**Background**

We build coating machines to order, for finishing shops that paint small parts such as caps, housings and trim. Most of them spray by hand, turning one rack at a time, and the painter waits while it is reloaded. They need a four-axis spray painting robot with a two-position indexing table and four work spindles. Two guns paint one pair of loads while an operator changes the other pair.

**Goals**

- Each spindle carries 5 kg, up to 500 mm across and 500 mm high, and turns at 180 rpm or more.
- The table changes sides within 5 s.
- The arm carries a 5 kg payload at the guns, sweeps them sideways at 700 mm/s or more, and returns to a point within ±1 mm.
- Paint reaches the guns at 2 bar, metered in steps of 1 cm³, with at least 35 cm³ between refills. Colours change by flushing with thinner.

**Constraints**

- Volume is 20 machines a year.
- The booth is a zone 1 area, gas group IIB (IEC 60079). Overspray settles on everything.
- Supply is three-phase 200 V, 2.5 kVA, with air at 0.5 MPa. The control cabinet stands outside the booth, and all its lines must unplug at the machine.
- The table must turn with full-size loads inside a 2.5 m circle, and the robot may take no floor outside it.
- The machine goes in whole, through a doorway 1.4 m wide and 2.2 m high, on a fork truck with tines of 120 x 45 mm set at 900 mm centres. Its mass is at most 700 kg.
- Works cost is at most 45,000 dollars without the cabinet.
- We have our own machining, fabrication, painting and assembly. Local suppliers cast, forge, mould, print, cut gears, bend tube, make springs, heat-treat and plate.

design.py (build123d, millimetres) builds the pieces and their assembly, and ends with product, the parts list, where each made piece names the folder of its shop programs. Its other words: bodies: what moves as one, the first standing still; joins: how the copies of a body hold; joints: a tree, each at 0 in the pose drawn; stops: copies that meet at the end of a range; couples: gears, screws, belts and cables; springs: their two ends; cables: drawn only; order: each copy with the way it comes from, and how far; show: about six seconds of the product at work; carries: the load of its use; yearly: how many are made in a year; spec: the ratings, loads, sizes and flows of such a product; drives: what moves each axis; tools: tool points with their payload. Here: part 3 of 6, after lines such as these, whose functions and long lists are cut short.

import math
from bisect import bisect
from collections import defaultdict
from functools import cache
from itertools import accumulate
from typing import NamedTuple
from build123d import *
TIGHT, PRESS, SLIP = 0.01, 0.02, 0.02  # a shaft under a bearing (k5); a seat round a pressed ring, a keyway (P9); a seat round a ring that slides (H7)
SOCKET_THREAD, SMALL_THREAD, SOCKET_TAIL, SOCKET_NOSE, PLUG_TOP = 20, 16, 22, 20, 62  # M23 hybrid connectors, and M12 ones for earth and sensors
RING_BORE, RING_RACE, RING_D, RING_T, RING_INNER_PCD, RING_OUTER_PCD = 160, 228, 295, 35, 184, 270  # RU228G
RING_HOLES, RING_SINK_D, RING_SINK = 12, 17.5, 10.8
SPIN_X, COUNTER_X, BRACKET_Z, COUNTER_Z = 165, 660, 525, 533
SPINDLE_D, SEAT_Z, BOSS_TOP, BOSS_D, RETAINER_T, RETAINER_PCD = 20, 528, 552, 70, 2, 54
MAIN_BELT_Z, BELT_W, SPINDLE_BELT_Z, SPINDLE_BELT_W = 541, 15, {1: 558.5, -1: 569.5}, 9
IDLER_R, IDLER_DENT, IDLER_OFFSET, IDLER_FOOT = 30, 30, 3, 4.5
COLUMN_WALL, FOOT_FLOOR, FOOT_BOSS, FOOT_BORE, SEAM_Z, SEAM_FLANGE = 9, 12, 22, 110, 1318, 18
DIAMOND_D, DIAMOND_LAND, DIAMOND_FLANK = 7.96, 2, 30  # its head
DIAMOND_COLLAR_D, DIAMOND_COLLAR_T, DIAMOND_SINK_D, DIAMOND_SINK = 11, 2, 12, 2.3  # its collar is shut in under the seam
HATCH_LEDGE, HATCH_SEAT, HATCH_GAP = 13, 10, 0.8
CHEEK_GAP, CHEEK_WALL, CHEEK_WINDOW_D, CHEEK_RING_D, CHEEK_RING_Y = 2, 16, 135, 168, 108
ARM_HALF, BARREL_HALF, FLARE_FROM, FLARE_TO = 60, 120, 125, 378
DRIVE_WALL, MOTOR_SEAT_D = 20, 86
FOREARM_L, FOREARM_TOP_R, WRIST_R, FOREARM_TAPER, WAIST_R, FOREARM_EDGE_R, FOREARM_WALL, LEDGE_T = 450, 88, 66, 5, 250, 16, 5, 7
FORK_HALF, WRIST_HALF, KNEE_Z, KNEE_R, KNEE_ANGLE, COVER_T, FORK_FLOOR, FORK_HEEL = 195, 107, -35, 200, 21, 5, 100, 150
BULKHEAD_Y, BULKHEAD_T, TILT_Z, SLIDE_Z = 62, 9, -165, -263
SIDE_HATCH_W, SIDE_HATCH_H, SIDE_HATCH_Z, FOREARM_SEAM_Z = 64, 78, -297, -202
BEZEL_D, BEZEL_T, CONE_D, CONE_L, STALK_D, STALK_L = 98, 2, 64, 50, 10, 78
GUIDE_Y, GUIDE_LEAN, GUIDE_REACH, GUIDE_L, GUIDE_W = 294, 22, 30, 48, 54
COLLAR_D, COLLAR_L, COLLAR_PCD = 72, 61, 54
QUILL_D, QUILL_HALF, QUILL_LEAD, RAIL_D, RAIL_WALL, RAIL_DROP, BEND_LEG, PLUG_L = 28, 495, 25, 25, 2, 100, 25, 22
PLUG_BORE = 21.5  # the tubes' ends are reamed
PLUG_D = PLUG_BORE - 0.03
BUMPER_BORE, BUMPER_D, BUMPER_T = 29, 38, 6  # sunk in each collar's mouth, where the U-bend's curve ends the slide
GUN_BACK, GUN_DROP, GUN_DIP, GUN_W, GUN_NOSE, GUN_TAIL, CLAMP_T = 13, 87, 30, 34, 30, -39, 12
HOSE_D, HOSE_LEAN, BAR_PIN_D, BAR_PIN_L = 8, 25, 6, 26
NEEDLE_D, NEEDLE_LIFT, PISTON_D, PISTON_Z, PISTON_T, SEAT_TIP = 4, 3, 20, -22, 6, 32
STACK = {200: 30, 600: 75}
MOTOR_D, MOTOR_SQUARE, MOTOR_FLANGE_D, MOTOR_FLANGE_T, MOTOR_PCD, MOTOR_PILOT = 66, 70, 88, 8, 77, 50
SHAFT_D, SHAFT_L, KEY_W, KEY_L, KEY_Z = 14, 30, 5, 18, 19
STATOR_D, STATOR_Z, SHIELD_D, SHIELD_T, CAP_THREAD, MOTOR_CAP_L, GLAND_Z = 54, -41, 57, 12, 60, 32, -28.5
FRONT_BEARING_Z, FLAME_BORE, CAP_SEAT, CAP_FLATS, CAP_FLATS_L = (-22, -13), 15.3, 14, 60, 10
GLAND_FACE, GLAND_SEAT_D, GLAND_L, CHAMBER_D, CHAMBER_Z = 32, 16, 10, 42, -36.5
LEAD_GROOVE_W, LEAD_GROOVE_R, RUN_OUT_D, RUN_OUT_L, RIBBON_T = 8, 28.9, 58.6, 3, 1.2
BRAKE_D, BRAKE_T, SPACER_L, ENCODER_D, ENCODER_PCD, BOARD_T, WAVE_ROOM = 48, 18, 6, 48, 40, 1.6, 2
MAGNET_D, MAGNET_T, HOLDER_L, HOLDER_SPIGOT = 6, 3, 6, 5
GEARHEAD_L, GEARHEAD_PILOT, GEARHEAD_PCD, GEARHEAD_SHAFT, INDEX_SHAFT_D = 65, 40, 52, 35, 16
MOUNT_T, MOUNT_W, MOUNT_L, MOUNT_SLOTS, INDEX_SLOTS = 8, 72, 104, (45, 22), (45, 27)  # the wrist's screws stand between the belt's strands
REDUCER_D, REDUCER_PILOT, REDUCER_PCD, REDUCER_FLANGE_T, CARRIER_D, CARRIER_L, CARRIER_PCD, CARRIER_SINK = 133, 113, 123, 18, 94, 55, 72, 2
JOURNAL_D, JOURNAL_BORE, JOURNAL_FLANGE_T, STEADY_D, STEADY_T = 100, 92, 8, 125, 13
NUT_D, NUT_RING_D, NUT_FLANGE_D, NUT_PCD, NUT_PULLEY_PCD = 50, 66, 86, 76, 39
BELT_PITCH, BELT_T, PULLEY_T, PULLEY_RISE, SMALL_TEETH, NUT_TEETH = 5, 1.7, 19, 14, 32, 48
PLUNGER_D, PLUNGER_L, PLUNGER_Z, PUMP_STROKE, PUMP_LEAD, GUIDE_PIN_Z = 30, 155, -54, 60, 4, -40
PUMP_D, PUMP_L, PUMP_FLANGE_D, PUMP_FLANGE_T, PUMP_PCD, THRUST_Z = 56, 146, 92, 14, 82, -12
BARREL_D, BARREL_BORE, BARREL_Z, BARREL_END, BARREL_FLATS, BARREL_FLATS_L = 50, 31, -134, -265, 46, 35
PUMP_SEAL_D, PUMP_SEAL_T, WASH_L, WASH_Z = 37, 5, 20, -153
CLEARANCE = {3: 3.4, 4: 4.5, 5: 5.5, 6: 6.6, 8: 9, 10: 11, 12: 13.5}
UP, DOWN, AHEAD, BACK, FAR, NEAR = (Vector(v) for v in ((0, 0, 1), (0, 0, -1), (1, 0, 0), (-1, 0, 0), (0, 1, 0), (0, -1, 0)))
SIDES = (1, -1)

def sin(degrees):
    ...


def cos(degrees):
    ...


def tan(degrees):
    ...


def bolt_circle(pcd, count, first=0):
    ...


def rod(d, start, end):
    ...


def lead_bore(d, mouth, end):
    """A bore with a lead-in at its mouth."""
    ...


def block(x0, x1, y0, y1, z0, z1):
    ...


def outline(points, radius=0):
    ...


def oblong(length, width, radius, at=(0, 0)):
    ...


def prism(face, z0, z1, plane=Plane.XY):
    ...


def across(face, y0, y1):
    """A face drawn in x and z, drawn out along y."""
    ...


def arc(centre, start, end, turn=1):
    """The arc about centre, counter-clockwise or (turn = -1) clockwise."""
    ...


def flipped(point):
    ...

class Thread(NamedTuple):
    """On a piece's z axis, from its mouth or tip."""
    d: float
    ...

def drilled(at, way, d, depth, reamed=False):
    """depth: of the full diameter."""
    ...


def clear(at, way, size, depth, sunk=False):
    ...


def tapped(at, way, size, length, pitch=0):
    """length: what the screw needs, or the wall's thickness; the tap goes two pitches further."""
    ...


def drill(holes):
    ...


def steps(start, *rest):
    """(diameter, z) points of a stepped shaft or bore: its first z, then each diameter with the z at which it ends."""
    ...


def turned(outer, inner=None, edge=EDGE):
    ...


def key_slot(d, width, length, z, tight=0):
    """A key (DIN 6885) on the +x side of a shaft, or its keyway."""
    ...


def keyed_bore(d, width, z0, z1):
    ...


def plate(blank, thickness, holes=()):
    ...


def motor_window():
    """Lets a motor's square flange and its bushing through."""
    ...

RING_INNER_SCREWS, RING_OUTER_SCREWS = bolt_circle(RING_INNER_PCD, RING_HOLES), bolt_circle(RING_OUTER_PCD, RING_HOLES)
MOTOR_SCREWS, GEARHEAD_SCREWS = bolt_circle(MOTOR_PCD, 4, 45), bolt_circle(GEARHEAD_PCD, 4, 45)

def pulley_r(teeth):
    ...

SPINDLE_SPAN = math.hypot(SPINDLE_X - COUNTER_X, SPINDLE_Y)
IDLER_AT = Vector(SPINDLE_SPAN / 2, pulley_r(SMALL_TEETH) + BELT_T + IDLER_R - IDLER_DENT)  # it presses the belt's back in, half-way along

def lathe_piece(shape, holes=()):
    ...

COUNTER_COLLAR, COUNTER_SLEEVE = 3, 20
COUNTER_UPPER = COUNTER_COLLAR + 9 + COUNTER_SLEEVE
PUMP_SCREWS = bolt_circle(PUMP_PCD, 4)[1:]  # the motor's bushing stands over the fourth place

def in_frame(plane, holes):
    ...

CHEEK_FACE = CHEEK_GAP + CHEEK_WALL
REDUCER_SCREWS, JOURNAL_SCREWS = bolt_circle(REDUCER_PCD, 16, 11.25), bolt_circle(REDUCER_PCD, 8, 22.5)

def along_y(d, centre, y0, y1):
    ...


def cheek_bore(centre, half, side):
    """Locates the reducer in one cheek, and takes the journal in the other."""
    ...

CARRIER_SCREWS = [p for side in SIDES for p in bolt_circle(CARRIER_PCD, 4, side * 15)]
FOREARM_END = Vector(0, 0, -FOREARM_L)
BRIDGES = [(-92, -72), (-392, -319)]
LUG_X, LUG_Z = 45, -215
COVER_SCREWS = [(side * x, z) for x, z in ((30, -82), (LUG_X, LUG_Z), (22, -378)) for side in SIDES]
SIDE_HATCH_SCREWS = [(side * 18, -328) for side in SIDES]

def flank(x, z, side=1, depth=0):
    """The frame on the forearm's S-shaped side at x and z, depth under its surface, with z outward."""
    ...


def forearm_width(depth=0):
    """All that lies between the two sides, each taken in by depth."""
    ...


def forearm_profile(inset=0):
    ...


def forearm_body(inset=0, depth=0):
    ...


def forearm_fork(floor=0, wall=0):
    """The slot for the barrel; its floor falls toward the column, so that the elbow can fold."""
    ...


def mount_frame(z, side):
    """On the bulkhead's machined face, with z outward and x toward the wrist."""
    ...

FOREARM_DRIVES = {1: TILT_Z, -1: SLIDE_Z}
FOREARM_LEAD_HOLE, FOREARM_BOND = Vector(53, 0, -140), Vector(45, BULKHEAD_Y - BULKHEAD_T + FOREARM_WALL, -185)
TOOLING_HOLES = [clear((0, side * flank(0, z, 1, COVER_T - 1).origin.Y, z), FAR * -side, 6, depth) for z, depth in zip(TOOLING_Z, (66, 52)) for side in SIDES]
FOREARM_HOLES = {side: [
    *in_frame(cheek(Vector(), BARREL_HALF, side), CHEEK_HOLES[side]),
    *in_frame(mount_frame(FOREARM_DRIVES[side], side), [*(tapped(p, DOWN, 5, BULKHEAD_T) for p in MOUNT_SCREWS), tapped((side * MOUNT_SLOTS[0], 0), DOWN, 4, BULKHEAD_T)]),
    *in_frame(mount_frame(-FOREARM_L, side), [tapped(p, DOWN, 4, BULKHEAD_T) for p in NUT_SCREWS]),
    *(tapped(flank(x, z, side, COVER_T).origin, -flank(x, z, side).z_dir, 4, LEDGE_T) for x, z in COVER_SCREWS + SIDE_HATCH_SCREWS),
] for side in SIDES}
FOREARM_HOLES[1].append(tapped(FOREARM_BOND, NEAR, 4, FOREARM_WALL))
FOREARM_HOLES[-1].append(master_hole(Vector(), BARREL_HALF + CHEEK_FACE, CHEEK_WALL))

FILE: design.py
def mount_pad(grow=0):
    return oblong(MOUNT_L + 2 + 2 * grow, MOUNT_W + 2 + 2 * grow, 10 + grow)


@cache
def forearm_room(stock=0):
    with BuildPart() as room:
        add(forearm_body(FOREARM_WALL, COVER_T + LEDGE_T))
        add(forearm_fork(FOREARM_WALL, CHEEK_WALL - 1), mode=Mode.SUBTRACT)
        for side in SIDES:
            drive, wrist = mount_frame(FOREARM_DRIVES[side], side), mount_frame(-FOREARM_L, side)
            with BuildPart(mode=Mode.PRIVATE) as bulkhead:
                add(prism(oblong(700, 200, 0), -BULKHEAD_T, FOREARM_WALL - BULKHEAD_T, drive))
                add([prism(land, -5, stock, drive) for land in mount_pad().cut(oblong(MOTOR_SQUARE - 2, 2 * MOUNT_W, 0)).faces()])
                add(rod(NUT_FLANGE_D + 1, wrist.offset(-5).origin, wrist.offset(stock).origin))
                add([prism(motor_window().rotate(Axis.Z, turn), -20, 20, mount_frame(z, side)) for z, turn in ((TILT_Z, 180), (SLIDE_Z, 0))], mode=Mode.SUBTRACT)
                add([along_y(NUT_RING_D - 2 * stock, FOREARM_END, -80, 80), along_y(24, FOREARM_LEAD_HOLE, -80, 80)], mode=Mode.SUBTRACT)
            add(bulkhead.part, mode=Mode.SUBTRACT)
            add(along_y(REDUCER_D + 1, Vector(), side * (BARREL_HALF + 5), side * (BARREL_HALF + CHEEK_FACE + stock)), mode=Mode.SUBTRACT)
    return room.part


@cache
def forearm_openings():
    """On both sides: the recess for the cover, and the windows between the bridges that it is screwed to."""
    with BuildSketch() as windows:
        add(forearm_profile(FOREARM_TOP_R - CHEEK_WINDOW_D / 2))
        add([oblong(200, z1 - z0, 0, (0, (z0 + z1) / 2)) for z0, z1 in BRIDGES], mode=Mode.SUBTRACT)
        add([oblong(40, 16, 5, (side * (LUG_X + 14.5), LUG_Z)) for side in SIDES], mode=Mode.SUBTRACT)
    with BuildPart() as recesses:
        add(across(forearm_profile(FOREARM_EDGE_R + 0.5), -FORK_HALF - 30, FORK_HALF + 30))
        add(forearm_width(COVER_T), mode=Mode.SUBTRACT)
    with BuildPart() as openings:
        add([across(face, -FORK_HALF - 10, FORK_HALF + 10) for face in windows.faces()])
        add(forearm_width(COVER_T + LEDGE_T + 1), mode=Mode.SUBTRACT)
        add(recesses.part)
    return openings.part


def forearm_skin():
    back = -(FOREARM_TOP_R + FOREARM_SEAM_Z * sin(FOREARM_TAPER)) / cos(FOREARM_TAPER)
    with BuildPart() as skin:
        add(forearm_body())
        add(along_y(4, Vector(back - 1, 0, FOREARM_SEAM_Z), -FORK_HALF, FORK_HALF), mode=Mode.SUBTRACT)  # the seam across its back is a cast groove
    return skin.part


def make_forearm():
    with BuildPart() as forearm:
        add(forearm_skin())
        for cut in (forearm_fork(), forearm_room(), forearm_openings(), *(cheek_bore(Vector(), BARREL_HALF, side) for side in SIDES)):
            add(cut, mode=Mode.SUBTRACT)
        drill(TOOLING_HOLES + FOREARM_HOLES[1] + FOREARM_HOLES[-1])
    return forearm.part


COVER_INSET = FOREARM_EDGE_R + 1
COLLAR_SCREWS = bolt_circle(COLLAR_PCD, 3, 90)
COVER_HOLES = [
    *(clear(flank(x, z).origin, -flank(x, z).z_dir, 4, COVER_T, sunk=True) for x, z in COVER_SCREWS),
    *(clear(flank(x, z - FOREARM_L, 1, COVER_T).origin, FAR, 4, COVER_T, sunk=True) for x, z in COLLAR_SCREWS),
    *(clear(flank(side * 16, 0, 1, COVER_T).origin, FAR, 4, COVER_T, sunk=True) for side in SIDES),
]


def cover_plan():
    with BuildSketch() as plan:
        add(forearm_profile(COVER_INSET))
        with Locations((0, -FOREARM_L)):
            Circle(QUILL_D / 2 + 2, mode=Mode.SUBTRACT)
    return plan.sketch.face()


def side_sheet(plan):
    with BuildPart() as sheet:
        add(across(plan, 0, FORK_HALF + 5))
        add(forearm_width(), mode=Mode.INTERSECT)
        add(forearm_width(COVER_T), mode=Mode.SUBTRACT)
    return sheet.part


def cover_opening():
    """The width of the hatch's opening, and the frames at its two ends."""
    return SIDE_HATCH_W + 2 * HATCH_GAP, [flank(0, SIDE_HATCH_Z + side * (SIDE_HATCH_H / 2 + 1.5)) for side in SIDES]


def make_forearm_cover():
    width, ends = cover_opening()
    with BuildPart() as cover:
        add(side_sheet(cover_plan()))
        with BuildSketch(Plane.YZ):  # the hatch's opening, cut square to the sheet
            Polygon(*[(p.Y, p.Z) for end, way in zip(ends, SIDES) for p in (end.offset(way * 20).origin, end.offset(-way * 20).origin)], align=None)
        extrude(amount=width / 2, both=True, mode=Mode.SUBTRACT)
        drill(COVER_HOLES)
    return cover.part


def make_forearm_hatch():
    with BuildPart() as hatch:
        add(side_sheet(oblong(SIDE_HATCH_W, SIDE_HATCH_H, 2, (0, SIDE_HATCH_Z))))
        drill([clear(flank(x, z).origin, -flank(x, z).z_dir, 4, COVER_T, sunk=True) for x, z in SIDE_HATCH_SCREWS])
    return hatch.part


def bezel_blank():
    with BuildSketch() as blank:
        Circle(BEZEL_D / 2)
        with PolarLocations(16, 2):
            Circle(CLEARANCE[4] / 2, mode=Mode.SUBTRACT)
    return blank.sketch


def make_bezel():
    return plate(bezel_blank(), BEZEL_T)


ELBOW_CAP = ([(CONE_D, 0), (CONE_D, 9), (CONE_D - 14, 20), (20, CONE_L)],)
ELBOW_CAP_HOLES = [*(tapped((side * 16, 0, 0), UP, 4, 9) for side in SIDES), tapped((0, 0, CONE_L), DOWN, 8, 14)]

STALK_THREAD = Thread(8, 1.25, -14, -2.5, male=True)
STALK = (steps(-14, (8, -2.5), (STALK_THREAD.relief, 0), (STALK_D + 4, 8), (STALK_D - 0.04, STALK_L)),)
WIPER_D, FELT_T, SCRAPER_T = 40, 7, 5  # a scraper that turns with the shaft clears its straight tracks; the felt behind it is tight on the shaft, and swells into the helix
COLLAR_GROOVE_D = COLLAR_D - 9
COLLAR = ([*steps(0, (COLLAR_D + 8, 10), (COLLAR_D + 2, 24), (COLLAR_D - 4, 28), (COLLAR_D - 6, 43), (COLLAR_GROOVE_D, 46), (COLLAR_D - 6, COLLAR_L - 4)), (COLLAR_D - 14, COLLAR_L)],
          steps(0, (WIPER_D, FELT_T + SCRAPER_T + 0.4), (QUILL_D + 3, COLLAR_L - BUMPER_T), (BUMPER_D, COLLAR_L)))
COLLAR_HOLES = [*(tapped((*p, 0), UP, 4, 7) for p in COLLAR_SCREWS),
                drilled((BUMPER_D / 2 + 5, 0, COLLAR_L), DOWN, 1.5, 0.5)]  # at the tilt's zero the U-bend's pin points to this dot


def make_elbow_cap():
    return lathe_piece(ELBOW_CAP, ELBOW_CAP_HOLES)


def make_stalk():
    return lathe_piece(STALK)


def make_collar():
    return lathe_piece(COLLAR, COLLAR_HOLES)


# The hose guide's origin is on the stalk's axis (y); the hoses run along z
GUIDE_WAYS = [(-GUIDE_REACH, (k - 1.5) * (HOSE_D + 3)) for k in range(4)]
GUIDE_LOW, GUIDE_SCREWS = -12, (-12, 12)
GUIDE_BORE = drilled((0, -GUIDE_W / 2, 0), FAR, STALK_D, GUIDE_W, reamed=True)
GUIDE_HOLES = [
    *(drilled((*p, GUIDE_LOW + GUIDE_L), DOWN, HOSE_D + 0.5, GUIDE_L) for p in GUIDE_WAYS),
    *(tapped((12, y, 0), BACK, 5, 8) for y in GUIDE_SCREWS),
]


def guide_profile():
    back, top = -GUIDE_REACH - 13, GUIDE_LOW + GUIDE_L
    with BuildSketch() as profile:
        Polygon((back, GUIDE_LOW), (12, GUIDE_LOW), (12, 12), (-14, 12), (-14, top), (back, top), align=None)
        throat = profile.vertices().sort_by_distance((-14, 12, 0))
        fillet(throat[1:], 2.5)
        fillet(profile.vertices().sort_by_distance((-14, 12, 0))[0], 6.5)
    return profile.sketch.face()


def make_hose_guide():
    with BuildPart() as guide:
        add(across(guide_profile(), -GUIDE_W / 2, GUIDE_W / 2))
        drill([GUIDE_BORE, *GUIDE_HOLES])
    return guide.part


# ---------------------------------------------------------------- gun bar

PIN_IN = PLUG_L / 2
RAIL_HOLES = [drilled((RAIL_D / 2, 0, side * (QUILL_HALF - PIN_IN)), BACK, BAR_PIN_D, RAIL_D) for side in SIDES]
BEND_HOLES = [drilled((RAIL_D / 2, PIN_IN, z), BACK, BAR_PIN_D, RAIL_D) for z in (0, -RAIL_DROP)]
RAIL_BORES = [drilled((0, 0, side * QUILL_HALF), DOWN * side, PLUG_BORE, PLUG_L + 1, reamed=True) for side in SIDES]
BEND_BORES = [drilled((0, 0, z), FAR, PLUG_BORE, PLUG_L + 1, reamed=True) for z in (0, -RAIL_DROP)]
RAIL_PLUG = (steps(-PLUG_L, (PLUG_D, PLUG_L)),)
RAIL_PLUG_HOLES = [drilled((PLUG_D / 2, 0, side * PIN_IN), BACK, BAR_PIN_D, PLUG_D) for side in SIDES]


def make_rail():
    with BuildPart() as rail:
        with BuildSketch():
            Circle(RAIL_D / 2)
            Circle(RAIL_D / 2 - RAIL_WALL, mode=Mode.SUBTRACT)
        extrude(amount=QUILL_HALF, both=True)
        drill(RAIL_BORES + RAIL_HOLES)
    return rail.part


def make_u_bend():
    with BuildPart() as bend:
        with BuildLine(Plane.YZ) as path:
            Line((0, 0), (BEND_LEG, 0))
            ThreePointArc((BEND_LEG, 0), (BEND_LEG + RAIL_DROP / 2, -RAIL_DROP / 2), (BEND_LEG, -RAIL_DROP))
            Line((BEND_LEG, -RAIL_DROP), (0, -RAIL_DROP))
        with BuildSketch(Plane.XZ):
            Circle(RAIL_D / 2)
            Circle(RAIL_D / 2 - RAIL_WALL, mode=Mode.SUBTRACT)
        sweep(path=path.wire())
        drill(BEND_BORES + BEND_HOLES)
    return bend.part


def make_rail_plug():
    return lathe_piece(RAIL_PLUG, RAIL_PLUG_HOLES)


# ---------------------------------------------------------------- gun: z toward the nozzle, x up

GUN_AT = Plane((-GUN_BACK, 0, -GUN_DROP), x_dir=(sin(GUN_DIP), 0, cos(GUN_DIP)), z_dir=(cos(GUN_DIP), 0, -sin(GUN_DIP)))  # from the rail's centre
GUN_TOP, AIR_FLOOR, CYLINDER_FLOOR, GUN_THREAD = GUN_W / 2, 12, -19, 28
GUN_PORTS = {"paint": (0, 1, GUN_TOP), "atomising air": (7.5, 7, GUN_TOP), "fan air": (-7.5, 15, 7), "trigger air": (0, CYLINDER_FLOOR - 1.5, 9)}  # y, z, depth
GUN_SIDE_SCREWS, MANIFOLD_SCREWS = [(side * 11, 1) for side in SIDES], [(side * 12.5, z) for side in SIDES for z in (9, -14)]
GUN_SHOULDER, AIR_ROOM_D = GUN_NOSE - 8, 27
NOSE_THREAD, TAIL_THREAD, TAIL_FLOOR = Thread(32, 1, GUN_NOSE, GUN_SHOULDER + 1.6, male=True), Thread(GUN_THREAD, 1, GUN_TAIL, GUN_TAIL + 6.5), GUN_TAIL + 8.2
GUN_NECK = steps(GUN_SHOULDER, (NOSE_THREAD.relief, NOSE_THREAD.end), (NOSE_THREAD.d, GUN_NOSE))
# Two O-rings 4 x 1.5 on the needle, squeezed by 12 %, one for paint and one for air; what passes either leaves by the lantern ring and the weep hole
PACKING_D, PACKING_L, LANTERN_L, PACKING_FLOOR, PACKING_THREAD = 6.6, 2.1, 2.4, -2.4, Thread(10, 1, CYLINDER_FLOOR, CYLINDER_FLOOR + 7)
PACKING_MOUTH = PACKING_THREAD.end + 1.6  # the rings pass clear through the thread, to a lead-in
LANTERN_Z = PACKING_FLOOR - PACKING_L - LANTERN_L
PACKING_Z = LANTERN_Z - PACKING_L
LANTERN = (steps(0, (PACKING_D - 0.3, LANTERN_L)), steps(0, (NEEDLE_D + 0.2, LANTERN_L)), 0)
LANTERN_HOLES = [drilled((-PACKING_D / 2, 0, LANTERN_L / 2), AHEAD, 1, PACKING_D)]
GUN_BORES = [(AIR_ROOM_D, AIR_FLOOR, GUN_NOSE), (NEEDLE_D, CYLINDER_FLOOR, 2), (PACKING_THREAD.d - PACKING_THREAD.pitch, CYLINDER_FLOOR, PACKING_MOUTH),
             (PACKING_THREAD.d, CYLINDER_FLOOR, PACKING_THREAD.end), (GUN_THREAD - 1, GUN_TAIL, TAIL_FLOOR), (GUN_THREAD, GUN_TAIL, TAIL_THREAD.end)]
PACKING_NUT_THREAD = Thread(PACKING_THREAD.d, PACKING_THREAD.pitch, PACKING_THREAD.end - 1.6, CYLINDER_FLOOR + 1.6, male=True)
PACKING_NUT = (steps(CYLINDER_FLOOR - 2, (16, CYLINDER_FLOOR), (PACKING_NUT_THREAD.relief, PACKING_NUT_THREAD.end), (PACKING_NUT_THREAD.d, PACKING_NUT_THREAD.start), (PACKING_D - 0.2, PACKING_Z)),
               steps(CYLINDER_FLOOR - 2, (NEEDLE_D + 0.1, PACKING_Z)), 0)
PACKING_NUT_HOLES = [drilled((*p, CYLINDER_FLOOR), DOWN, 2, 2) for p in bolt_circle(12.5, 2)]  # for a pin spanner
GUN_FRONT_HOLES = [tapped((0, 0, AIR_FLOOR), DOWN, 10, 6, 1), drilled((0, 7.5, AIR_FLOOR), DOWN, 2.5, 4)]
GUN_CROSS_HOLES = [
    *(drilled((GUN_TOP, y, z), BACK, 2.5, depth) for y, z, depth in GUN_PORTS.values()),
    *(clear((-GUN_TOP, y, z), AHEAD, 3, GUN_W) for y, z in MANIFOLD_SCREWS),
    *(tapped((x, -GUN_TOP, z), FAR, 4, 6) for x, z in GUN_SIDE_SCREWS),
    drilled((-GUN_TOP, 0, LANTERN_Z + LANTERN_L / 2), AHEAD, 1.5, GUN_TOP - PACKING_D / 2),
]
TIP_THREAD = Thread(10, 1, AIR_FLOOR - 6, AIR_FLOOR - 1.6, male=True)
# The tip's collar centres the air cap; the atomising air passes along its two spanner flats
TIP_D, TIP_FLATS, TIP_FLATS_Z, TIP_COLLAR = 12, 10, AIR_FLOOR + 4, AIR_FLOOR + 14
FLUID_TIP = ([*steps(TIP_THREAD.start, (TIP_THREAD.d, TIP_THREAD.end), (TIP_THREAD.relief, AIR_FLOOR), (TIP_D, TIP_COLLAR)), (9, TIP_COLLAR + 2), (9, SEAT_TIP - 2), (3, SEAT_TIP + 3),
              (3, SEAT_TIP + 5)],
             [(5.5, AIR_FLOOR - 6), (5.5, SEAT_TIP - 2.3), (1.2, SEAT_TIP - 1), (1.2, SEAT_TIP + 5)], 0)
# Two jets in the cap's rim flatten the spray. The cap is turned to set the fan, and the ring nut clamps its skirt on the body
CAP_FACE, CAP_RIM, CAP_FLANGE, CAP_SKIRT, JET_LEAN = SEAT_TIP + 5, SEAT_TIP + 10, GUN_NOSE + 2.3, AIR_FLOOR + 7, 30
AIR_CAP = (steps(AIR_FLOOR, (20, GUN_SHOULDER), (AIR_ROOM_D - 0.1, GUN_NOSE + 0.3), (30, CAP_FLANGE), (AIR_ROOM_D, CAP_RIM)),
           [*steps(AIR_FLOOR, (18, CAP_SKIRT), (TIP_D + 0.03, SEAT_TIP + 3), (4, CAP_FACE)), (14, CAP_FACE), (22, CAP_RIM)], 0.3)
RING_NUT_THREAD = Thread(NOSE_THREAD.d, NOSE_THREAD.pitch, GUN_SHOULDER + 2, CAP_FLANGE - 2)
RING_NUT = (steps(RING_NUT_THREAD.start, (36, CAP_FLANGE + 3)),
            steps(RING_NUT_THREAD.start, (RING_NUT_THREAD.d, RING_NUT_THREAD.end), (RING_NUT_THREAD.relief, CAP_FLANGE), (AIR_ROOM_D + 0.2, CAP_FLANGE + 3)), 0.3)
AIR_CAP_HOLES = [
    *(drilled((0, side * 11.3, GUN_SHOULDER), UP, 2, CAP_FACE + 0.6 - GUN_SHOULDER) for side in SIDES),
    *(drilled((0, side * 9, CAP_FACE + 2.5), (0, side * cos(JET_LEAN), -sin(JET_LEAN)), 1.2, 1.8) for side in SIDES),
]
NEEDLE = ([(NEEDLE_D - 0.03, PISTON_Z - PISTON_T), (NEEDLE_D - 0.03, SEAT_TIP - 6.5), (1.2, SEAT_TIP - 1), (0.6, SEAT_TIP + 0.2)], None, 0.3)
PISTON = (steps(-PISTON_T, (PISTON_D - 0.06, -4), (PISTON_D - 2.65, -2), (PISTON_D - 0.06, 0)), steps(-PISTON_T, (NEEDLE_D - 0.055, 0)), 0)
GUN_CAP_FLOOR, GUN_CAP_END, GUN_CAP_BORE = GUN_TAIL - 10, GUN_TAIL - 12, 15
GUN_CAP_THREAD = Thread(GUN_THREAD, 1, GUN_TAIL + 6, GUN_TAIL + 1.6, male=True)
GUN_CAP = (steps(GUN_CAP_END, (31, GUN_TAIL), (GUN_CAP_THREAD.relief, GUN_CAP_THREAD.end), (GUN_THREAD, GUN_CAP_THREAD.start), (19.6, PISTON_Z - PISTON_T - NEEDLE_LIFT)),
           steps(GUN_CAP_END, (2, GUN_CAP_FLOOR), (GUN_CAP_BORE, PISTON_Z - PISTON_T - NEEDLE_LIFT)))
# 67 N shuts the needle, against 16 N of the seals' drag and 7 N of paint; the trigger air's 150 N opens it, against 93 N
SPRING_D, SPRING_WIRE, SPRING_FREE, SPRING_FITTED = 14, 1.8, 29, PISTON_Z - PISTON_T - GUN_CAP_FLOOR


def gun_plan():
    return oblong(GUN_W, GUN_W, 2)


def make_gun_body():
    with BuildPart() as body:
        add(prism(gun_plan(), GUN_TAIL, GUN_SHOULDER))
        revolve(turned([(NOSE_THREAD.relief, GUN_SHOULDER - 1), *GUN_NECK[1:]]), Axis.Z)
        add([rod(d, (0, 0, z0), (0, 0, z1)) for d, z0, z1 in GUN_BORES], mode=Mode.SUBTRACT)
        add([lead_bore(PISTON_D, (0, 0, TAIL_FLOOR), (0, 0, CYLINDER_FLOOR)), lead_bore(PACKING_D, (0, 0, PACKING_MOUTH), (0, 0, PACKING_FLOOR))], mode=Mode.SUBTRACT)
        drill(GUN_FRONT_HOLES + GUN_CROSS_HOLES)
    return body.part


def flatted(shape, flats, z0, z1, holes=()):
    """A turned piece with two spanner flats, on its +x and -x sides."""
    with BuildPart() as piece:
        revolve(turned(*shape), Axis.Z)
        add([block(flats / 2, flats, -flats, flats, z0, z1), block(-flats, -flats / 2, -flats, flats, z0, z1)], mode=Mode.SUBTRACT)
        if holes:
            drill(holes)
    return piece.part


def make_fluid_tip():
    return flatted(FLUID_TIP, TIP_FLATS, TIP_FLATS_Z, SEAT_TIP)


def make_air_cap():
    return lathe_piece(AIR_CAP, AIR_CAP_HOLES)


def make_ring_nut():
    return lathe_piece(RING_NUT)


def make_lantern_ring():
    return lathe_piece(LANTERN, LANTERN_HOLES)


def make_packing_nut():
    return lathe_piece(PACKING_NUT, PACKING_NUT_HOLES)


def make_needle():
    return lathe_piece(NEEDLE)


def make_piston():
    return lathe_piece(PISTON)


def make_gun_cap():
    return lathe_piece(GUN_CAP)


def make_needle_spring():
    return lathe_piece((steps(0, (SPRING_D, SPRING_FITTED)), steps(0, (SPRING_D - 2 * SPRING_WIRE, SPRING_FITTED)), 0))


MANIFOLD_TILT, MANIFOLD_W = GUN_DIP + HOSE_LEAN, 32
GASKET_T, GASKET_SQUEEZE, GASKET_L, GASKET_Z = 1, 0.2, 46, -2  # soft expanded PTFE between plain faces
MANIFOLD_FOOT = GUN_TOP + GASKET_T - GASKET_SQUEEZE
MANIFOLD_FACE = Plane((46, 0, -32), x_dir=(sin(MANIFOLD_TILT), 0, cos(MANIFOLD_TILT)), z_dir=(cos(MANIFOLD_TILT), 0, -sin(MANIFOLD_TILT)))
MANIFOLD_PORTS = {"paint": (-7.5, 7.5), "atomising air": (7.5, -7.5), "fan air": (7.5, 7.5), "trigger air": (-7.5, -7.5)}


def manifold_way(use):
    start, end = Vector(MANIFOLD_FOOT, *GUN_PORTS[use][:2]), MANIFOLD_FACE.from_local_coords((*MANIFOLD_PORTS[use], -10))
    return drilled(start - (end - start).normalized() * 3, end - start, 4, (end - start).length + 1.5)


MANIFOLD_HOLES = [
    *(manifold_way(use) for use in MANIFOLD_PORTS),
    *in_frame(MANIFOLD_FACE, [tapped(p, DOWN, 8, 6, 1) for p in MANIFOLD_PORTS.values()]),
    *(tapped((MANIFOLD_FOOT, y, z), AHEAD, 3, 5) for y, z in MANIFOLD_SCREWS),
]


def manifold_profile():
    rear, front = (MANIFOLD_FACE.from_local_coords((x, 0, 0)) for x in (-16, 16))
    heel, toe = GASKET_Z - GASKET_L / 2, GASKET_Z + GASKET_L / 2
    return outline([(MANIFOLD_FOOT, heel), (rear.X - 8, rear.Z + 8), (rear.X, rear.Z), (front.X, front.Z), (MANIFOLD_FOOT + 9, toe), (MANIFOLD_FOOT, toe)])


GASKET_SEAT = Plane((GUN_TOP, 0, GASKET_Z), x_dir=UP, z_dir=AHEAD)


def gasket_blank():
    with BuildSketch() as blank:
        add(oblong(GASKET_L, MANIFOLD_W, 1))
        with Locations([(z - GASKET_Z, -y) for y, z, *_ in (*GUN_PORTS.values(), *MANIFOLD_SCREWS)]):
            Circle(1.8, mode=Mode.SUBTRACT)
    return blank.sketch


def make_gun_gasket():
    return plate(gasket_blank(), GASKET_T)


def make_manifold():
    with BuildPart() as manifold:
        add(across(manifold_profile(), -MANIFOLD_W / 2, MANIFOLD_W / 2))
        drill(MANIFOLD_HOLES)
    return manifold.part


# The clamp lies in x and y about the rail's centre
CLAMP_R, CLAMP_EAR, CLAMP_SLIT, CLAMP_PINCH = 19, 31, 3.2, 23
CLAMP_SCREWS = [(p.X, p.Z) for p in (GUN_AT.from_local_coords((x, 0, z)) for x, z in GUN_SIDE_SCREWS)]
CLAMP_HOLES = [clear((*p, CLAMP_T), DOWN, 4, CLAMP_T) for p in CLAMP_SCREWS]
CLAMP_PINCH_HOLES = [clear((CLAMP_PINCH, 10, CLAMP_T / 2), NEAR, 5, 8.4), tapped((CLAMP_PINCH, -10, CLAMP_T / 2), FAR, 5, 8.6)]


def clamp_profile():
    foot = Vector(*CLAMP_SCREWS[1])
    with BuildSketch() as profile:
        Circle(CLAMP_R)
        add(oblong(CLAMP_EAR, 20, 2, (CLAMP_EAR / 2, 0)))
        add(outline([(-11, 0), (foot.X - 9, foot.Y - 8), (foot.X + 14, foot.Y - 8), (11, -60), (11, 0)], 4))
        fillet([v for v in profile.vertices() if abs(math.hypot(v.X, v.Y) - CLAMP_R) < 0.01 and abs(v.Y) > 1], 3.5)
    return profile.sketch.face()


def make_gun_clamp():
    with BuildPart() as clamp:
        extrude(clamp_profile(), CLAMP_T, dir=UP)
        add([lead_bore(RAIL_D, (0, 0, CLAMP_T), (0, 0, 0)), block(0, CLAMP_EAR, -CLAMP_SLIT / 2, CLAMP_SLIT / 2, 0, CLAMP_T)], mode=Mode.SUBTRACT)
        drill(CLAMP_HOLES + CLAMP_PINCH_HOLES)
    return clamp.part


# ---------------------------------------------------------------- servo motor: flange face at z = 0, shaft toward +z

def shield_z(watts):
    return STATOR_Z - STACK[watts] - 5


def case_thread(watts):
    lid = shield_z(watts) - SHIELD_T
    return Thread(CAP_THREAD, 1.5, lid - CAP_SEAT, lid)


def motor_case_shape(watts):
    """To IEC 60079-1, group IIB: the flame path along the shaft is 12.6 long and 0.29 wide; the cap engages 10 of thread, and the bushing 9.5."""
    shield, thread, (back, front) = shield_z(watts), case_thread(watts), FRONT_BEARING_Z
    inner = steps(thread.start, (thread.d, thread.end), (thread.relief, thread.end + 3), (SHIELD_D, shield), (STATOR_D, STATOR_Z), (50, CHAMBER_Z), (CHAMBER_D, back),
                  (32 + SLIP, front))  # bearing 6002
    return steps(thread.start, (MOTOR_D, -MOTOR_FLANGE_T), (MOTOR_FLANGE_D, 0), (MOTOR_PILOT - 0.03, 3)), [*inner, (25, front), (FLAME_BORE, front + 2.9), (FLAME_BORE, 3)]


MOTOR_FLANGE_HOLES = [clear((*p, 0), DOWN, 5, MOTOR_FLANGE_T) for p in MOTOR_SCREWS]
GLAND_HOLES = [tapped((GLAND_FACE, 0, GLAND_Z), BACK, 12, GLAND_L + 2, 1.5)]


def motor_case(watts):
    with BuildPart() as case:
        revolve(turned(*motor_case_shape(watts)), Axis.Z)
        Box(MOTOR_SQUARE, MOTOR_SQUARE, 400, mode=Mode.INTERSECT)
        add(rod(GLAND_SEAT_D, (GLAND_FACE, 0, GLAND_Z), (MOTOR_D, 0, GLAND_Z)), mode=Mode.SUBTRACT)  # spot face for the bushing
        # The encoder's and the brake's cores pass outside the stator, in a groove that ends in a run-out
        add(rod(RUN_OUT_D, (0, 0, CHAMBER_Z - RUN_OUT_L), (0, 0, CHAMBER_Z)), mode=Mode.SUBTRACT)
        add(block(0, LEAD_GROOVE_R, -LEAD_GROOVE_W / 2, LEAD_GROOVE_W / 2, case_thread(watts).start, CHAMBER_Z - 1), mode=Mode.SUBTRACT)
        drill(MOTOR_FLANGE_HOLES + GLAND_HOLES)
    return case.part


def make_short_motor_case():
    return motor_case(200)


def make_long_motor_case():
    return motor_case(600)


MOTOR_KEY = (SHAFT_D, KEY_W, KEY_L, KEY_Z)
BRAKE_FLAT_L = 13


def shaft_end(watts):
    return shield_z(watts) - SHIELD_T - BRAKE_T + 2


def motor_shaft_shape(watts):
    end, floor = shaft_end(watts), shaft_end(watts) + HOLDER_SPIGOT + 2
    return (steps(end, (12 + TIGHT, shield_z(watts)), (16.96, STATOR_Z), (19, FRONT_BEARING_Z[0]), (15 + TIGHT, 4), (SHAFT_D - 0.02, SHAFT_L)),
            [*steps(end, (MAGNET_D, floor)), (0, floor + 0.3 * MAGNET_D), (0, SHAFT_L)])


def motor_shaft(watts):
    with BuildPart() as shaft:
        revolve(turned(*motor_shaft_shape(watts)), Axis.Z)
        extrude(key_slot(*MOTOR_KEY, PRESS), SHAFT_D, mode=Mode.SUBTRACT)
        add(block(5, 7, -6, 6, shaft_end(watts), shaft_end(watts) + BRAKE_FLAT_L), mode=Mode.SUBTRACT)  # flat for the brake's hub
    return shaft.part


def make_short_motor_shaft():
    return motor_shaft(200)


def make_long_motor_shaft():
    return motor_shaft(600)


ENCODER_SCREWS, BRAKE_SCREWS = bolt_circle(ENCODER_PCD, 2, 90), bolt_circle(ENCODER_PCD, 4, 45)
# The shield is pressed in, since it bears the brake's torque and holds the encoder's angle; a rim on its back centres the brake.
# Both outer rings slide into their seats. Retaining compound sets the front one against the case's shoulder; the rear one (6001) floats on a wave washer
SHIELD_RIM, NOTCH_X, NOTCH_W = -SHIELD_T - 1.5, 23, 10
SHIELD = (steps(SHIELD_RIM, (52.4, -SHIELD_T), (SHIELD_D + 0.06, 0)), steps(SHIELD_RIM, (BRAKE_D, -SHIELD_T), (21, -8 - WAVE_ROOM), (28 + SLIP, 0)))
SHIELD_HOLES = [tapped((*p, -SHIELD_T), UP, 3, SHIELD_T) for p in ENCODER_SCREWS + BRAKE_SCREWS]
MOTOR_CAP_THREAD = Thread(CAP_THREAD, 1.5, -0.3, 2.5 - CAP_SEAT, male=True)
MOTOR_CAP = ([*steps(-MOTOR_CAP_L, (MOTOR_D, -CAP_SEAT), (MOTOR_CAP_THREAD.relief, MOTOR_CAP_THREAD.end), (CAP_THREAD, -1.3)), (CAP_THREAD - 2, MOTOR_CAP_THREAD.start)],
             steps(-MOTOR_CAP_L, (0, 3.5 - MOTOR_CAP_L), (53, MOTOR_CAP_THREAD.start)))
# Brass centres the encoder's magnet, and keeps it off the steel shaft
MAGNET_HOLDER = (steps(-HOLDER_L, (MAGNET_D + 3, 0), (MAGNET_D + 0.02, HOLDER_SPIGOT)), steps(-HOLDER_L, (MAGNET_D + 0.05, MAGNET_T - HOLDER_L), (0, HOLDER_SPIGOT)), 0.3)


def make_shield():
    with BuildPart() as shield:
        revolve(turned(*SHIELD), Axis.Z)
        add(block(NOTCH_X, SHIELD_D, -NOTCH_W / 2, NOTCH_W / 2, SHIELD_RIM, 0), mode=Mode.SUBTRACT)  # lets the cores through, in line with the case's groove
        drill(SHIELD_HOLES)
    return shield.part


def make_motor_cap():
    return flatted(MOTOR_CAP, CAP_FLATS, -MOTOR_CAP_L, CAP_FLATS_L - MOTOR_CAP_L)


def make_magnet_holder():
    return lathe_piece(MAGNET_HOLDER)


def make_encoder_board():
    with BuildPart() as board:
        with BuildSketch():
            Circle(ENCODER_D / 2)
            with Locations(ENCODER_SCREWS):
                Circle(1.6, mode=Mode.SUBTRACT)
        extrude(amount=BOARD_T)
    return board.part


# ---------------------------------------------------------------- syringe pump: its origin is on the column's top face

PUMP_THREAD, BARREL_THREAD = Thread(44, 1.5, -PUMP_L, BARREL_Z - 3), Thread(44, 1.5, BARREL_Z - 3, 2.5 - PUMP_L, male=True)
PUMP_BODY = (steps(-PUMP_L, (PUMP_D, 0), (PUMP_FLANGE_D, PUMP_FLANGE_T)),
             steps(-PUMP_L, (PUMP_THREAD.d, PUMP_THREAD.end), (PUMP_THREAD.relief, BARREL_Z), (PLUNGER_D + 0.06, THRUST_Z - 4), (41, THRUST_Z), (47, PUMP_FLANGE_T - 4),
                   (MOTOR_PILOT + 0.05, PUMP_FLANGE_T)))
# A bearing 6005 takes the screw's thrust both ways: its outer ring lies between the body's shoulder and a ring under the motor's pilot
THRUST_RING = (steps(0, (46.9, PUMP_FLANGE_T - 3)), steps(0, (41, PUMP_FLANGE_T - 3)))
PUMP_BODY_HOLES = [*(clear((*p, PUMP_FLANGE_T), DOWN, 5, PUMP_FLANGE_T) for p in PUMP_SCREWS), *(tapped((*p, PUMP_FLANGE_T), DOWN, 5, PUMP_FLANGE_T) for p in MOTOR_SCREWS)]
PUMP_VENT = [drilled((-PUMP_D / 2, 0, -SEAM_FLANGE - 3), AHEAD, 4, (PUMP_D - PLUNGER_D) / 2)]  # of the room above the plunger
PLUNGER = (steps(-PLUNGER_L, (PLUNGER_D, 0)), [(0, -PLUNGER_L), (0, -112.2), *steps(-108, (14, -30), (22.05, 0))])
PLUNGER_HOLES = [tapped((PLUNGER_D / 2, 0, GUIDE_PIN_Z), BACK, 5, 8.6)]
BARREL_FLOOR = PLUNGER_Z - PLUNGER_L - PUMP_STROKE / 2 - 2
# Thinner flows through a wash chamber between the paint's seal and a second one, so that no paint dries on the plunger or reaches its guide
SEAL_FLOOR = BARREL_Z - 2 * PUMP_SEAL_T - WASH_L - 0.4
WASH_PORT = WASH_Z - SEAL_FLOOR - PUMP_SEAL_T
WASH_RING = (steps(0, (PUMP_SEAL_D - 0.1, WASH_PORT - 2), (PUMP_SEAL_D - 1.5, WASH_PORT + 2), (PUMP_SEAL_D - 0.1, WASH_L)), steps(0, (PLUNGER_D + 2, WASH_L)), 0.3)
WASH_RING_HOLES = [drilled((x, y, WASH_PORT), (-x, -y, 0), 3, 3) for x, y in bolt_circle(PUMP_SEAL_D, 4)]
OUTLET_Z = SEAL_FLOOR - 6
BARREL = (steps(BARREL_END, (BARREL_D, -PUMP_L), (BARREL_THREAD.relief, BARREL_THREAD.end), (BARREL_THREAD.d, BARREL_THREAD.start), (41, BARREL_Z - 0.3)),
          steps(BARREL_END, (0, BARREL_FLOOR), (BARREL_BORE, SEAL_FLOOR), (PUMP_SEAL_D, BARREL_Z - 0.3)))
# Paint and thinner come in at the floor and leave 1 under the seal, so that they sweep the whole barrel and carry its air out
BARREL_HOLES = [tapped((0, 0, BARREL_END), UP, 16, 10, 1.5), drilled((0, 0, BARREL_END + 17), UP, 8, BARREL_FLOOR - BARREL_END - 17),
                tapped((-BARREL_FLATS / 2, 0, OUTLET_Z), AHEAD, 10, 8.5, 1), *(tapped((0, side * BARREL_FLATS / 2, WASH_Z), NEAR * side, 5, 4.5) for side in SIDES)]


def guide_slot():
    """Keeps the plunger from turning, and ends its stroke."""
    with BuildSketch(Plane.YZ) as slot, Locations((0, PLUNGER_Z + GUIDE_PIN_Z)):
        SlotCenterToCenter(PUMP_STROKE, 8.6, rotation=90)
    return slot.sketch


def make_pump_body():
    with BuildPart() as body:
        revolve(turned(*PUMP_BODY), Axis.Z)
        extrude(guide_slot(), PUMP_D, mode=Mode.SUBTRACT)
        drill(PUMP_BODY_HOLES + PUMP_VENT)
    return body.part


def make_plunger():
    return lathe_piece(PLUNGER, PLUNGER_HOLES)


def make_barrel():
    with BuildPart() as barrel:
        revolve(turned(*BARREL), Axis.Z)
        with BuildSketch(Plane.XY.offset(-PUMP_L)):  # four flats
            Circle(BARREL_D)
            Rectangle(BARREL_FLATS, BARREL_FLATS, mode=Mode.SUBTRACT)
        extrude(amount=-BARREL_FLATS_L, mode=Mode.SUBTRACT)
        drill(BARREL_HOLES)
    return barrel.part


def make_wash_ring():
    return lathe_piece(WASH_RING, WASH_RING_HOLES)


def make_thrust_ring():
    return lathe_piece(THRUST_RING)


# ---------------------------------------------------------------- bought parts, to their catalogue sizes

CAP_HEADS = {3: 5.5, 4: 7, 5: 8.5, 6: 10, 8: 13, 10: 16, 12: 18}
KEY_FLATS = {3: 2.5, 4: 3, 5: 4, 6: 5, 8: 6, 10: 8, 12: 10}
BEARINGS = {6001: (12, 17.1, 28, 8), 6002: (15, 20.4, 32, 9), 6005: (25, 32, 47, 12), 7004: (20, 27, 42, 12), 6820: (JOURNAL_D, 111, STEADY_D, STEADY_T)}


def socket_screw(points, top, flats):
    with BuildPart() as screw:
        revolve(turned(points, edge=0), Axis.Z)
        with BuildSketch(Plane.XY.offset(top)):
            RegularPolygon(flats / 2, 6, major_radius=False)
        extrude(amount=-0.6 * flats, mode=Mode.SUBTRACT)
    return screw.part


def make_cap_screw(size, length):
    head = CAP_HEADS[size]
    return socket_screw([*steps(-length, (size, 0), (head, 0.9 * size)), (0.9 * head, size)], size, KEY_FLATS[size])


def make_sunk_screw(size, length):
    return socket_screw([*steps(-length, (size, -0.62 * size)), (2.24 * size, 0)], 0, 0.6 * size)


def make_button_screw(size, length):
    return socket_screw([*steps(-length, (size, 0), (1.9 * size, 0.08 * size)), (1.5 * size, 0.33 * size), (0.8 * size, 0.55 * size)], 0.55 * size, 0.6 * size)


def make_set_screw(size, length):
    return socket_screw([(0.76 * size, -length), (size, 0.12 * size - length), (size, 0)], 0, size / 2)


def make_dowel(d, length):
    return lathe_piece((steps(0, (d, length)), None, d / 10))


def make_diamond_pin(d, length):
    """Half of it is a press shank with a collar; the head is relieved to two lands, on x."""
    half = DIAMOND_LAND / 2 + math.sqrt(DIAMOND_D**2 - DIAMOND_LAND**2) / 2 * tan(DIAMOND_FLANK)
    tip = half / tan(DIAMOND_FLANK)
    with BuildPart() as pin:
        revolve(turned(steps(0, (d + PRESS, length / 2 - DIAMOND_COLLAR_T), (DIAMOND_COLLAR_D, length / 2), (DIAMOND_D, length)), edge=d / 10), Axis.Z)
        with BuildSketch(Plane.XY.offset(length / 2)):
            Circle(d)
            Polygon((tip, 0), (0, half), (-tip, 0), (0, -half), align=None, mode=Mode.SUBTRACT)
        extrude(amount=length / 2, mode=Mode.SUBTRACT)
    return pin.part


def make_spring_pin(d, length):
    return bored((steps(0, (d + 0.03, length)), steps(0, (0.6 * d, length)), 0.3), block(0, d, -0.2, 0.2, 0, length))


def make_ring(bore, outside, width, edge=0):
    return lathe_piece((steps(0, (outside, width)), steps(0, (bore, width)), edge))


def make_inner_ring(number):
    bore, race, _, width = BEARINGS[number]
    return make_ring(bore, race, width, 0.3)


def make_outer_ring(number):
    _, race, outside, width = BEARINGS[number]
    return make_ring(race + 0.6, outside, width, 0.3)


def make_o_ring(bore, cord):
    with BuildPart() as ring:
        Torus((bore + cord) / 2, cord / 2)
    return ring.part


def make_key(d, width, length, z):
    with BuildPart() as key:
        extrude(key_slot(d, width, length, z), width)
    return key.part


def bored(shape, *cuts):
    """A turned unit, less its bores and holes."""
    with BuildPart() as unit:
        revolve(turned(*shape), Axis.Z)
        if cuts:
            add(list(cuts), mode=Mode.SUBTRACT)
    return unit.part


def holes_at(points, d, z0, z1):
    return [rod(d, (*p, z0), (*p, z1)) for p in points]


def make_slewing_inner():
    return bored((steps(0, (RING_RACE - 0.2, 12), (RING_RACE + 8, RING_T - 12), (RING_RACE - 0.2, RING_T)), steps(0, (RING_BORE, RING_T))),
                 *holes_at(RING_INNER_SCREWS, CLEARANCE[10], 0, RING_T), *holes_at(RING_INNER_SCREWS, RING_SINK_D, RING_T - RING_SINK, RING_T))


def make_slewing_outer():
    return bored((steps(0, (RING_D - 0.03, RING_T)), steps(0, (RING_RACE, 11.95), (RING_RACE + 8.1, RING_T - 11.95), (RING_RACE, RING_T))),
                 *holes_at(RING_OUTER_SCREWS, CLEARANCE[10], 0, RING_T), *holes_at(RING_OUTER_SCREWS, RING_SINK_D, 0, RING_SINK))


def make_stator(watts):
    stack = STACK[watts]
    return bored((steps(-stack - 4, (48, -stack), (STATOR_D - 0.04, 0), (48, 2.5)), steps(-stack - 4, (33, 2.5))))


def make_magnet_ring(watts):
    return make_ring(17, 32, STACK[watts], 0.6)


def make_brake_body():
    inner = steps(-BRAKE_T, (20, -12), (34, -8), (20, 0))
    return bored((steps(-BRAKE_T, (BRAKE_D - 0.03, 0)), inner), *holes_at(BRAKE_SCREWS, CLEARANCE[3], -BRAKE_T, 0), *holes_at(ENCODER_SCREWS, 3, -BRAKE_T, 6 - BRAKE_T))


def make_brake_disc():
    return bored((steps(-15, (18, -11.8), (33, -8.2), (18, -5)),), rod(12.02, (0, 0, -15), (0, 0, -5)).cut(block(5.02, 7, -7, 7, -15, -5)))


def make_wave_washer():
    """Three waves, which stand 0.3 into the bearing's outer ring."""
    thick, rise = 0.3, WAVE_ROOM / 2
    rims = [Edge.make_spline([(x, y, rise + rise * cos(45 * k)) for k, (x, y) in enumerate(bolt_circle(d, 24))], periodic=True) for d in (22.2, 27.6)]
    with BuildPart() as washer:
        add(Solid.extrude(Face.make_surface_from_curves(*rims), UP * thick))
    return washer.part


GLAND_WAY, GLAND_OUT = 10.5, 22
GLAND_R = GLAND_FACE + GLAND_WAY


def make_motor_bushing():
    with BuildPart() as bushing:
        revolve(turned(steps(-GLAND_L, (12, 0), (15, GLAND_WAY + 6.5))), Axis.Z)
        add(rod(12, (0, 0, GLAND_WAY), (GLAND_OUT, 0, GLAND_WAY)))
    return bushing.part


def make_socket(tail, nose):
    """tail and nose: its two threads. A rib in the nose keys the plug."""
    mouth = rod(nose - 5, (0, 0, 8), (0, 0, SOCKET_NOSE)).cut(block(nose / 2 - 4, nose, -1, 1, 8, SOCKET_NOSE))
    return bored((steps(-SOCKET_TAIL, (tail - 2, -10), (tail, 0), (tail + 6, 4), (nose, SOCKET_NOSE)),), mouth)


def make_motor_plug():
    nut_room = rod(23, (0, 0, 8), (0, 0, SOCKET_NOSE)).cut(rod(17.9, (0, 0, 8.1), (0, 0, SOCKET_NOSE)))
    return bored((steps(8, (27, SOCKET_NOSE + 8), (24, PLUG_TOP - 10), (14, PLUG_TOP)),), nut_room, block(7.4, 9.5, -1.1, 1.1, 8, SOCKET_NOSE))


def make_gearhead_housing(shaft):
    with BuildPart() as housing:
        revolve(turned(steps(-GEARHEAD_L, (60, 0), (GEARHEAD_PILOT - 0.03, 3))), Axis.Z)
        add(prism(oblong(MOTOR_SQUARE, MOTOR_SQUARE, 12), -GEARHEAD_L, 12 - GEARHEAD_L))
        revolve(turned(steps(-GEARHEAD_L, (MOTOR_PILOT, 4 - GEARHEAD_L), (28.1, -40.05), (32.1, -31), (40, -8), (shaft + 4.1, 3)), edge=0), Axis.Z, mode=Mode.SUBTRACT)
        add([*holes_at(MOTOR_SCREWS, 5, -GEARHEAD_L, 12 - GEARHEAD_L), *holes_at(GEARHEAD_SCREWS, 5, -11, 0)], mode=Mode.SUBTRACT)
    return housing.part

def make_gearhead_output(shaft, key):
    with BuildPart() as output:
        revolve(turned(steps(-30.9, (39.9, -8.1), (shaft + 4, 5), (shaft, GEARHEAD_SHAFT))), Axis.Z)
        extrude(key_slot(shaft, KEY_W, key, GEARHEAD_SHAFT - 2 - key / 2), KEY_W)
        add(rod(5, (0, 0, GEARHEAD_SHAFT - 12.5), (0, 0, GEARHEAD_SHAFT)), mode=Mode.SUBTRACT)
    return output.part


def make_gearhead_input():
    return bored((steps(5 - GEARHEAD_L, (28, -40), (32, -31)),), keyed_bore(SHAFT_D, KEY_W, -GEARHEAD_L, -33))


# The reducer stands in the frame of its cheek
CARRIER_TOP = CARRIER_L - CARRIER_SINK
CARRIER_SEAT, REDUCER_LID, REDUCER_TOP, REDUCER_PORT_D = CARRIER_TOP - 11, CARRIER_TOP + 0.5, CARRIER_TOP + 3, 14


def make_reducer_case():
    """The carrier's screws are driven through ports in its end, which are then plugged."""
    outer = steps(CHEEK_GAP, (REDUCER_PILOT - 0.02, CHEEK_FACE), (REDUCER_D, CHEEK_FACE + REDUCER_FLANGE_T), (REDUCER_PILOT, REDUCER_TOP))
    inner = steps(CHEEK_GAP, (CARRIER_D + 0.1, 20), (CARRIER_D + 8.1, 34), (CARRIER_D + 0.1, REDUCER_LID), (0, REDUCER_TOP))
    return bored((outer, inner), *holes_at(REDUCER_SCREWS, CLEARANCE[5], CHEEK_FACE, CHEEK_FACE + REDUCER_FLANGE_T), *holes_at(CARRIER_SCREWS, REDUCER_PORT_D, CARRIER_TOP, REDUCER_TOP))


def make_reducer_carrier():
    outer = steps(-CARRIER_SINK, (CARRIER_D - 0.02, 20.05), (CARRIER_D + 8, 33.95), (CARRIER_D - 0.02, CARRIER_TOP))
    return bored((outer, steps(-CARRIER_SINK, (26.1, 20), (34.1, 34), (26.1, CARRIER_TOP))), *holes_at(CARRIER_SCREWS, CLEARANCE[8], -CARRIER_SINK, CARRIER_TOP),
                 *holes_at(CARRIER_SCREWS, REDUCER_PORT_D, CARRIER_SEAT, CARRIER_TOP))


def make_reducer_input():
    return bored((steps(6, (26, DRIVE_WALL + 20.05), (34, DRIVE_WALL + 33.95), (26, DRIVE_WALL + CARRIER_TOP)),), keyed_bore(SHAFT_D, KEY_W, 6, SHAFT_L + 2))


def make_reducer_plug():
    return lathe_piece((steps(REDUCER_LID, (REDUCER_PORT_D + 0.3, REDUCER_TOP)), None, 0.3))


def pulley(teeth, width, tracks, *cuts, hub=None):
    """HTD 5M. tracks: where each row of teeth starts and ends; the rest of the width is flange, but for a hub that starts and ends there."""
    r = pulley_r(teeth)
    with BuildPart() as wheel:
        Cylinder(r + 2.5, width, align=(Align.CENTER, Align.CENTER, Align.MIN))
        for (z0, z1), radius in [*((track, r) for track in tracks), *([(hub, 20)] if hub else [])]:
            with BuildSketch(Plane.XY.offset(z0)):
                Circle(r + 3)
                Circle(radius, mode=Mode.SUBTRACT)
                if radius == r:
                    with PolarLocations(r - 0.6, teeth):
                        Circle(1.55)
            extrude(amount=z1 - z0, mode=Mode.SUBTRACT)
        add(list(cuts), mode=Mode.SUBTRACT)
    return wheel.part


# Each belt is laid round the pulley that has two flanges, and then slid over the open side of the other
SPINDLE_PULLEY_T, COUNTER_PULLEY_Z, COUNTER_PULLEY_T = 23, 2, 45
SPINDLE_PULLEYS = {1: ("Low spindle pulley", (1, 12), (12, SPINDLE_PULLEY_T)), -1: ("High spindle pulley", (12, SPINDLE_PULLEY_T), (0, 11))}  # name, teeth, hub
GRUB_Z = 9


def make_drive_pulley():
    return pulley(SMALL_TEETH, PULLEY_T, [(1.5, PULLEY_T)], keyed_bore(SHAFT_D, KEY_W, 0, PULLEY_T), rod(4, (0, 0, GRUB_Z), (0, 30, GRUB_Z)))


def make_spindle_pulley(side):
    _, track, hub = SPINDLE_PULLEYS[side]
    return pulley(SMALL_TEETH, SPINDLE_PULLEY_T, [track], keyed_bore(SPINDLE_D, 6, 0, SPINDLE_PULLEY_T), rod(4, (0, 0, sum(hub) / 2), (0, 30, sum(hub) / 2)), hub=hub)


def make_counter_pulley():
    foot, belts = COUNTER_Z + COUNTER_PULLEY_Z, [(MAIN_BELT_Z, BELT_W), *((z, SPINDLE_BELT_W) for z in SPINDLE_BELT_Z.values())]
    lower, upper = COUNTER_UPPER - COUNTER_SLEEVE - COUNTER_PULLEY_Z, COUNTER_UPPER - COUNTER_PULLEY_Z - 0.3
    return pulley(SMALL_TEETH, COUNTER_PULLEY_T, [(z - foot - 0.5, z + width - foot + 0.5) for z, width in belts],
                  rod(28, (0, 0, 0), (0, 0, upper)), rod(32 - PRESS, (0, 0, 0), (0, 0, lower)), rod(32 - PRESS, (0, 0, upper), (0, 0, COUNTER_PULLEY_T)))


NUT_PULLEY_SCREWS = bolt_circle(NUT_PULLEY_PCD, 4)


def make_nut_pulley():
    return pulley(NUT_TEETH, PULLEY_T, [(1.5, PULLEY_T - 1.5)], rod(QUILL_D + 2, (0, 0, 0), (0, 0, PULLEY_T)), rod(NUT_D, (0, 0, 0), (0, 0, 2)),
                  *holes_at(NUT_PULLEY_SCREWS, CLEARANCE[4], 0, PULLEY_T), *holes_at(NUT_PULLEY_SCREWS, 7.6, 14, PULLEY_T))


def make_belt(teeth, span, width):
    """Round a small pulley at the origin and another on +x."""
    def loop(grow):
        r0, r1, end = pulley_r(SMALL_TEETH) + grow, pulley_r(teeth) + grow, Vector(span, 0)
        out = Vector(r0 - r1, math.sqrt(span**2 - (r0 - r1) ** 2)) / span
        a, b = out * r0, end + out * r1
        return Wire([arc(Vector(), a, flipped(a)), Edge.make_line(flipped(a), flipped(b)), arc(end, flipped(b), b), Edge.make_line(b, a)])

    with BuildPart() as belt:
        extrude(Face(loop(BELT_T), [loop(0)]), width, dir=UP)
    return belt.part


def make_spindle_belt():
    """Round two small pulleys, and pressed in by the idler between them."""
    def loop(grow):
        r, bend, end = pulley_r(SMALL_TEETH) + grow, IDLER_R + BELT_T - grow, Vector(SPINDLE_SPAN, 0)
        out = IDLER_AT.normalized().rotate(Axis.Z, math.degrees(math.acos((r + bend) / IDLER_AT.length)))
        back, low = Vector(-out.X, out.Y), Vector(0, -r)
        return Wire([arc(Vector(), out * r, low), Edge.make_line(low, end + low), arc(end, end + low, end + back * r), Edge.make_line(end + back * r, IDLER_AT - back * bend),
                     arc(IDLER_AT, IDLER_AT - back * bend, IDLER_AT - out * bend, -1), Edge.make_line(IDLER_AT - out * bend, out * r)])

    with BuildPart() as belt:
        extrude(Face(loop(BELT_T), [loop(0)]), SPINDLE_BELT_W, dir=UP)
    return belt.part


def make_scraper():
    return make_ring(QUILL_D + 0.02, WIPER_D - 0.4, SCRAPER_T, 0.3)


def make_quill():
    """The shaft of the ball screw spline. Its shallow tracks and the balls that run in them belong to the bought unit and are not drawn"""
    end = QUILL_HALF + PLUG_L
    pins = [rod(BAR_PIN_D, (-20, 0, side * (QUILL_HALF + PIN_IN)), (20, 0, side * (QUILL_HALF + PIN_IN))) for side in SIDES]
    return bored((steps(-end, (PLUG_D, -QUILL_HALF), (QUILL_D, QUILL_HALF), (PLUG_D, end)), steps(-end, (16, end))), *pins)


NUT_FACE = PULLEY_RISE + 2


def make_rotary_nut():
    return bored((steps(-40, (NUT_D, -26), (NUT_D + 6, -6), (NUT_D, NUT_FACE)),), rod(QUILL_D + 0.06, (0, 0, -50), (0, 0, 50)), *holes_at(NUT_PULLEY_SCREWS, 4, NUT_FACE - 11, NUT_FACE))
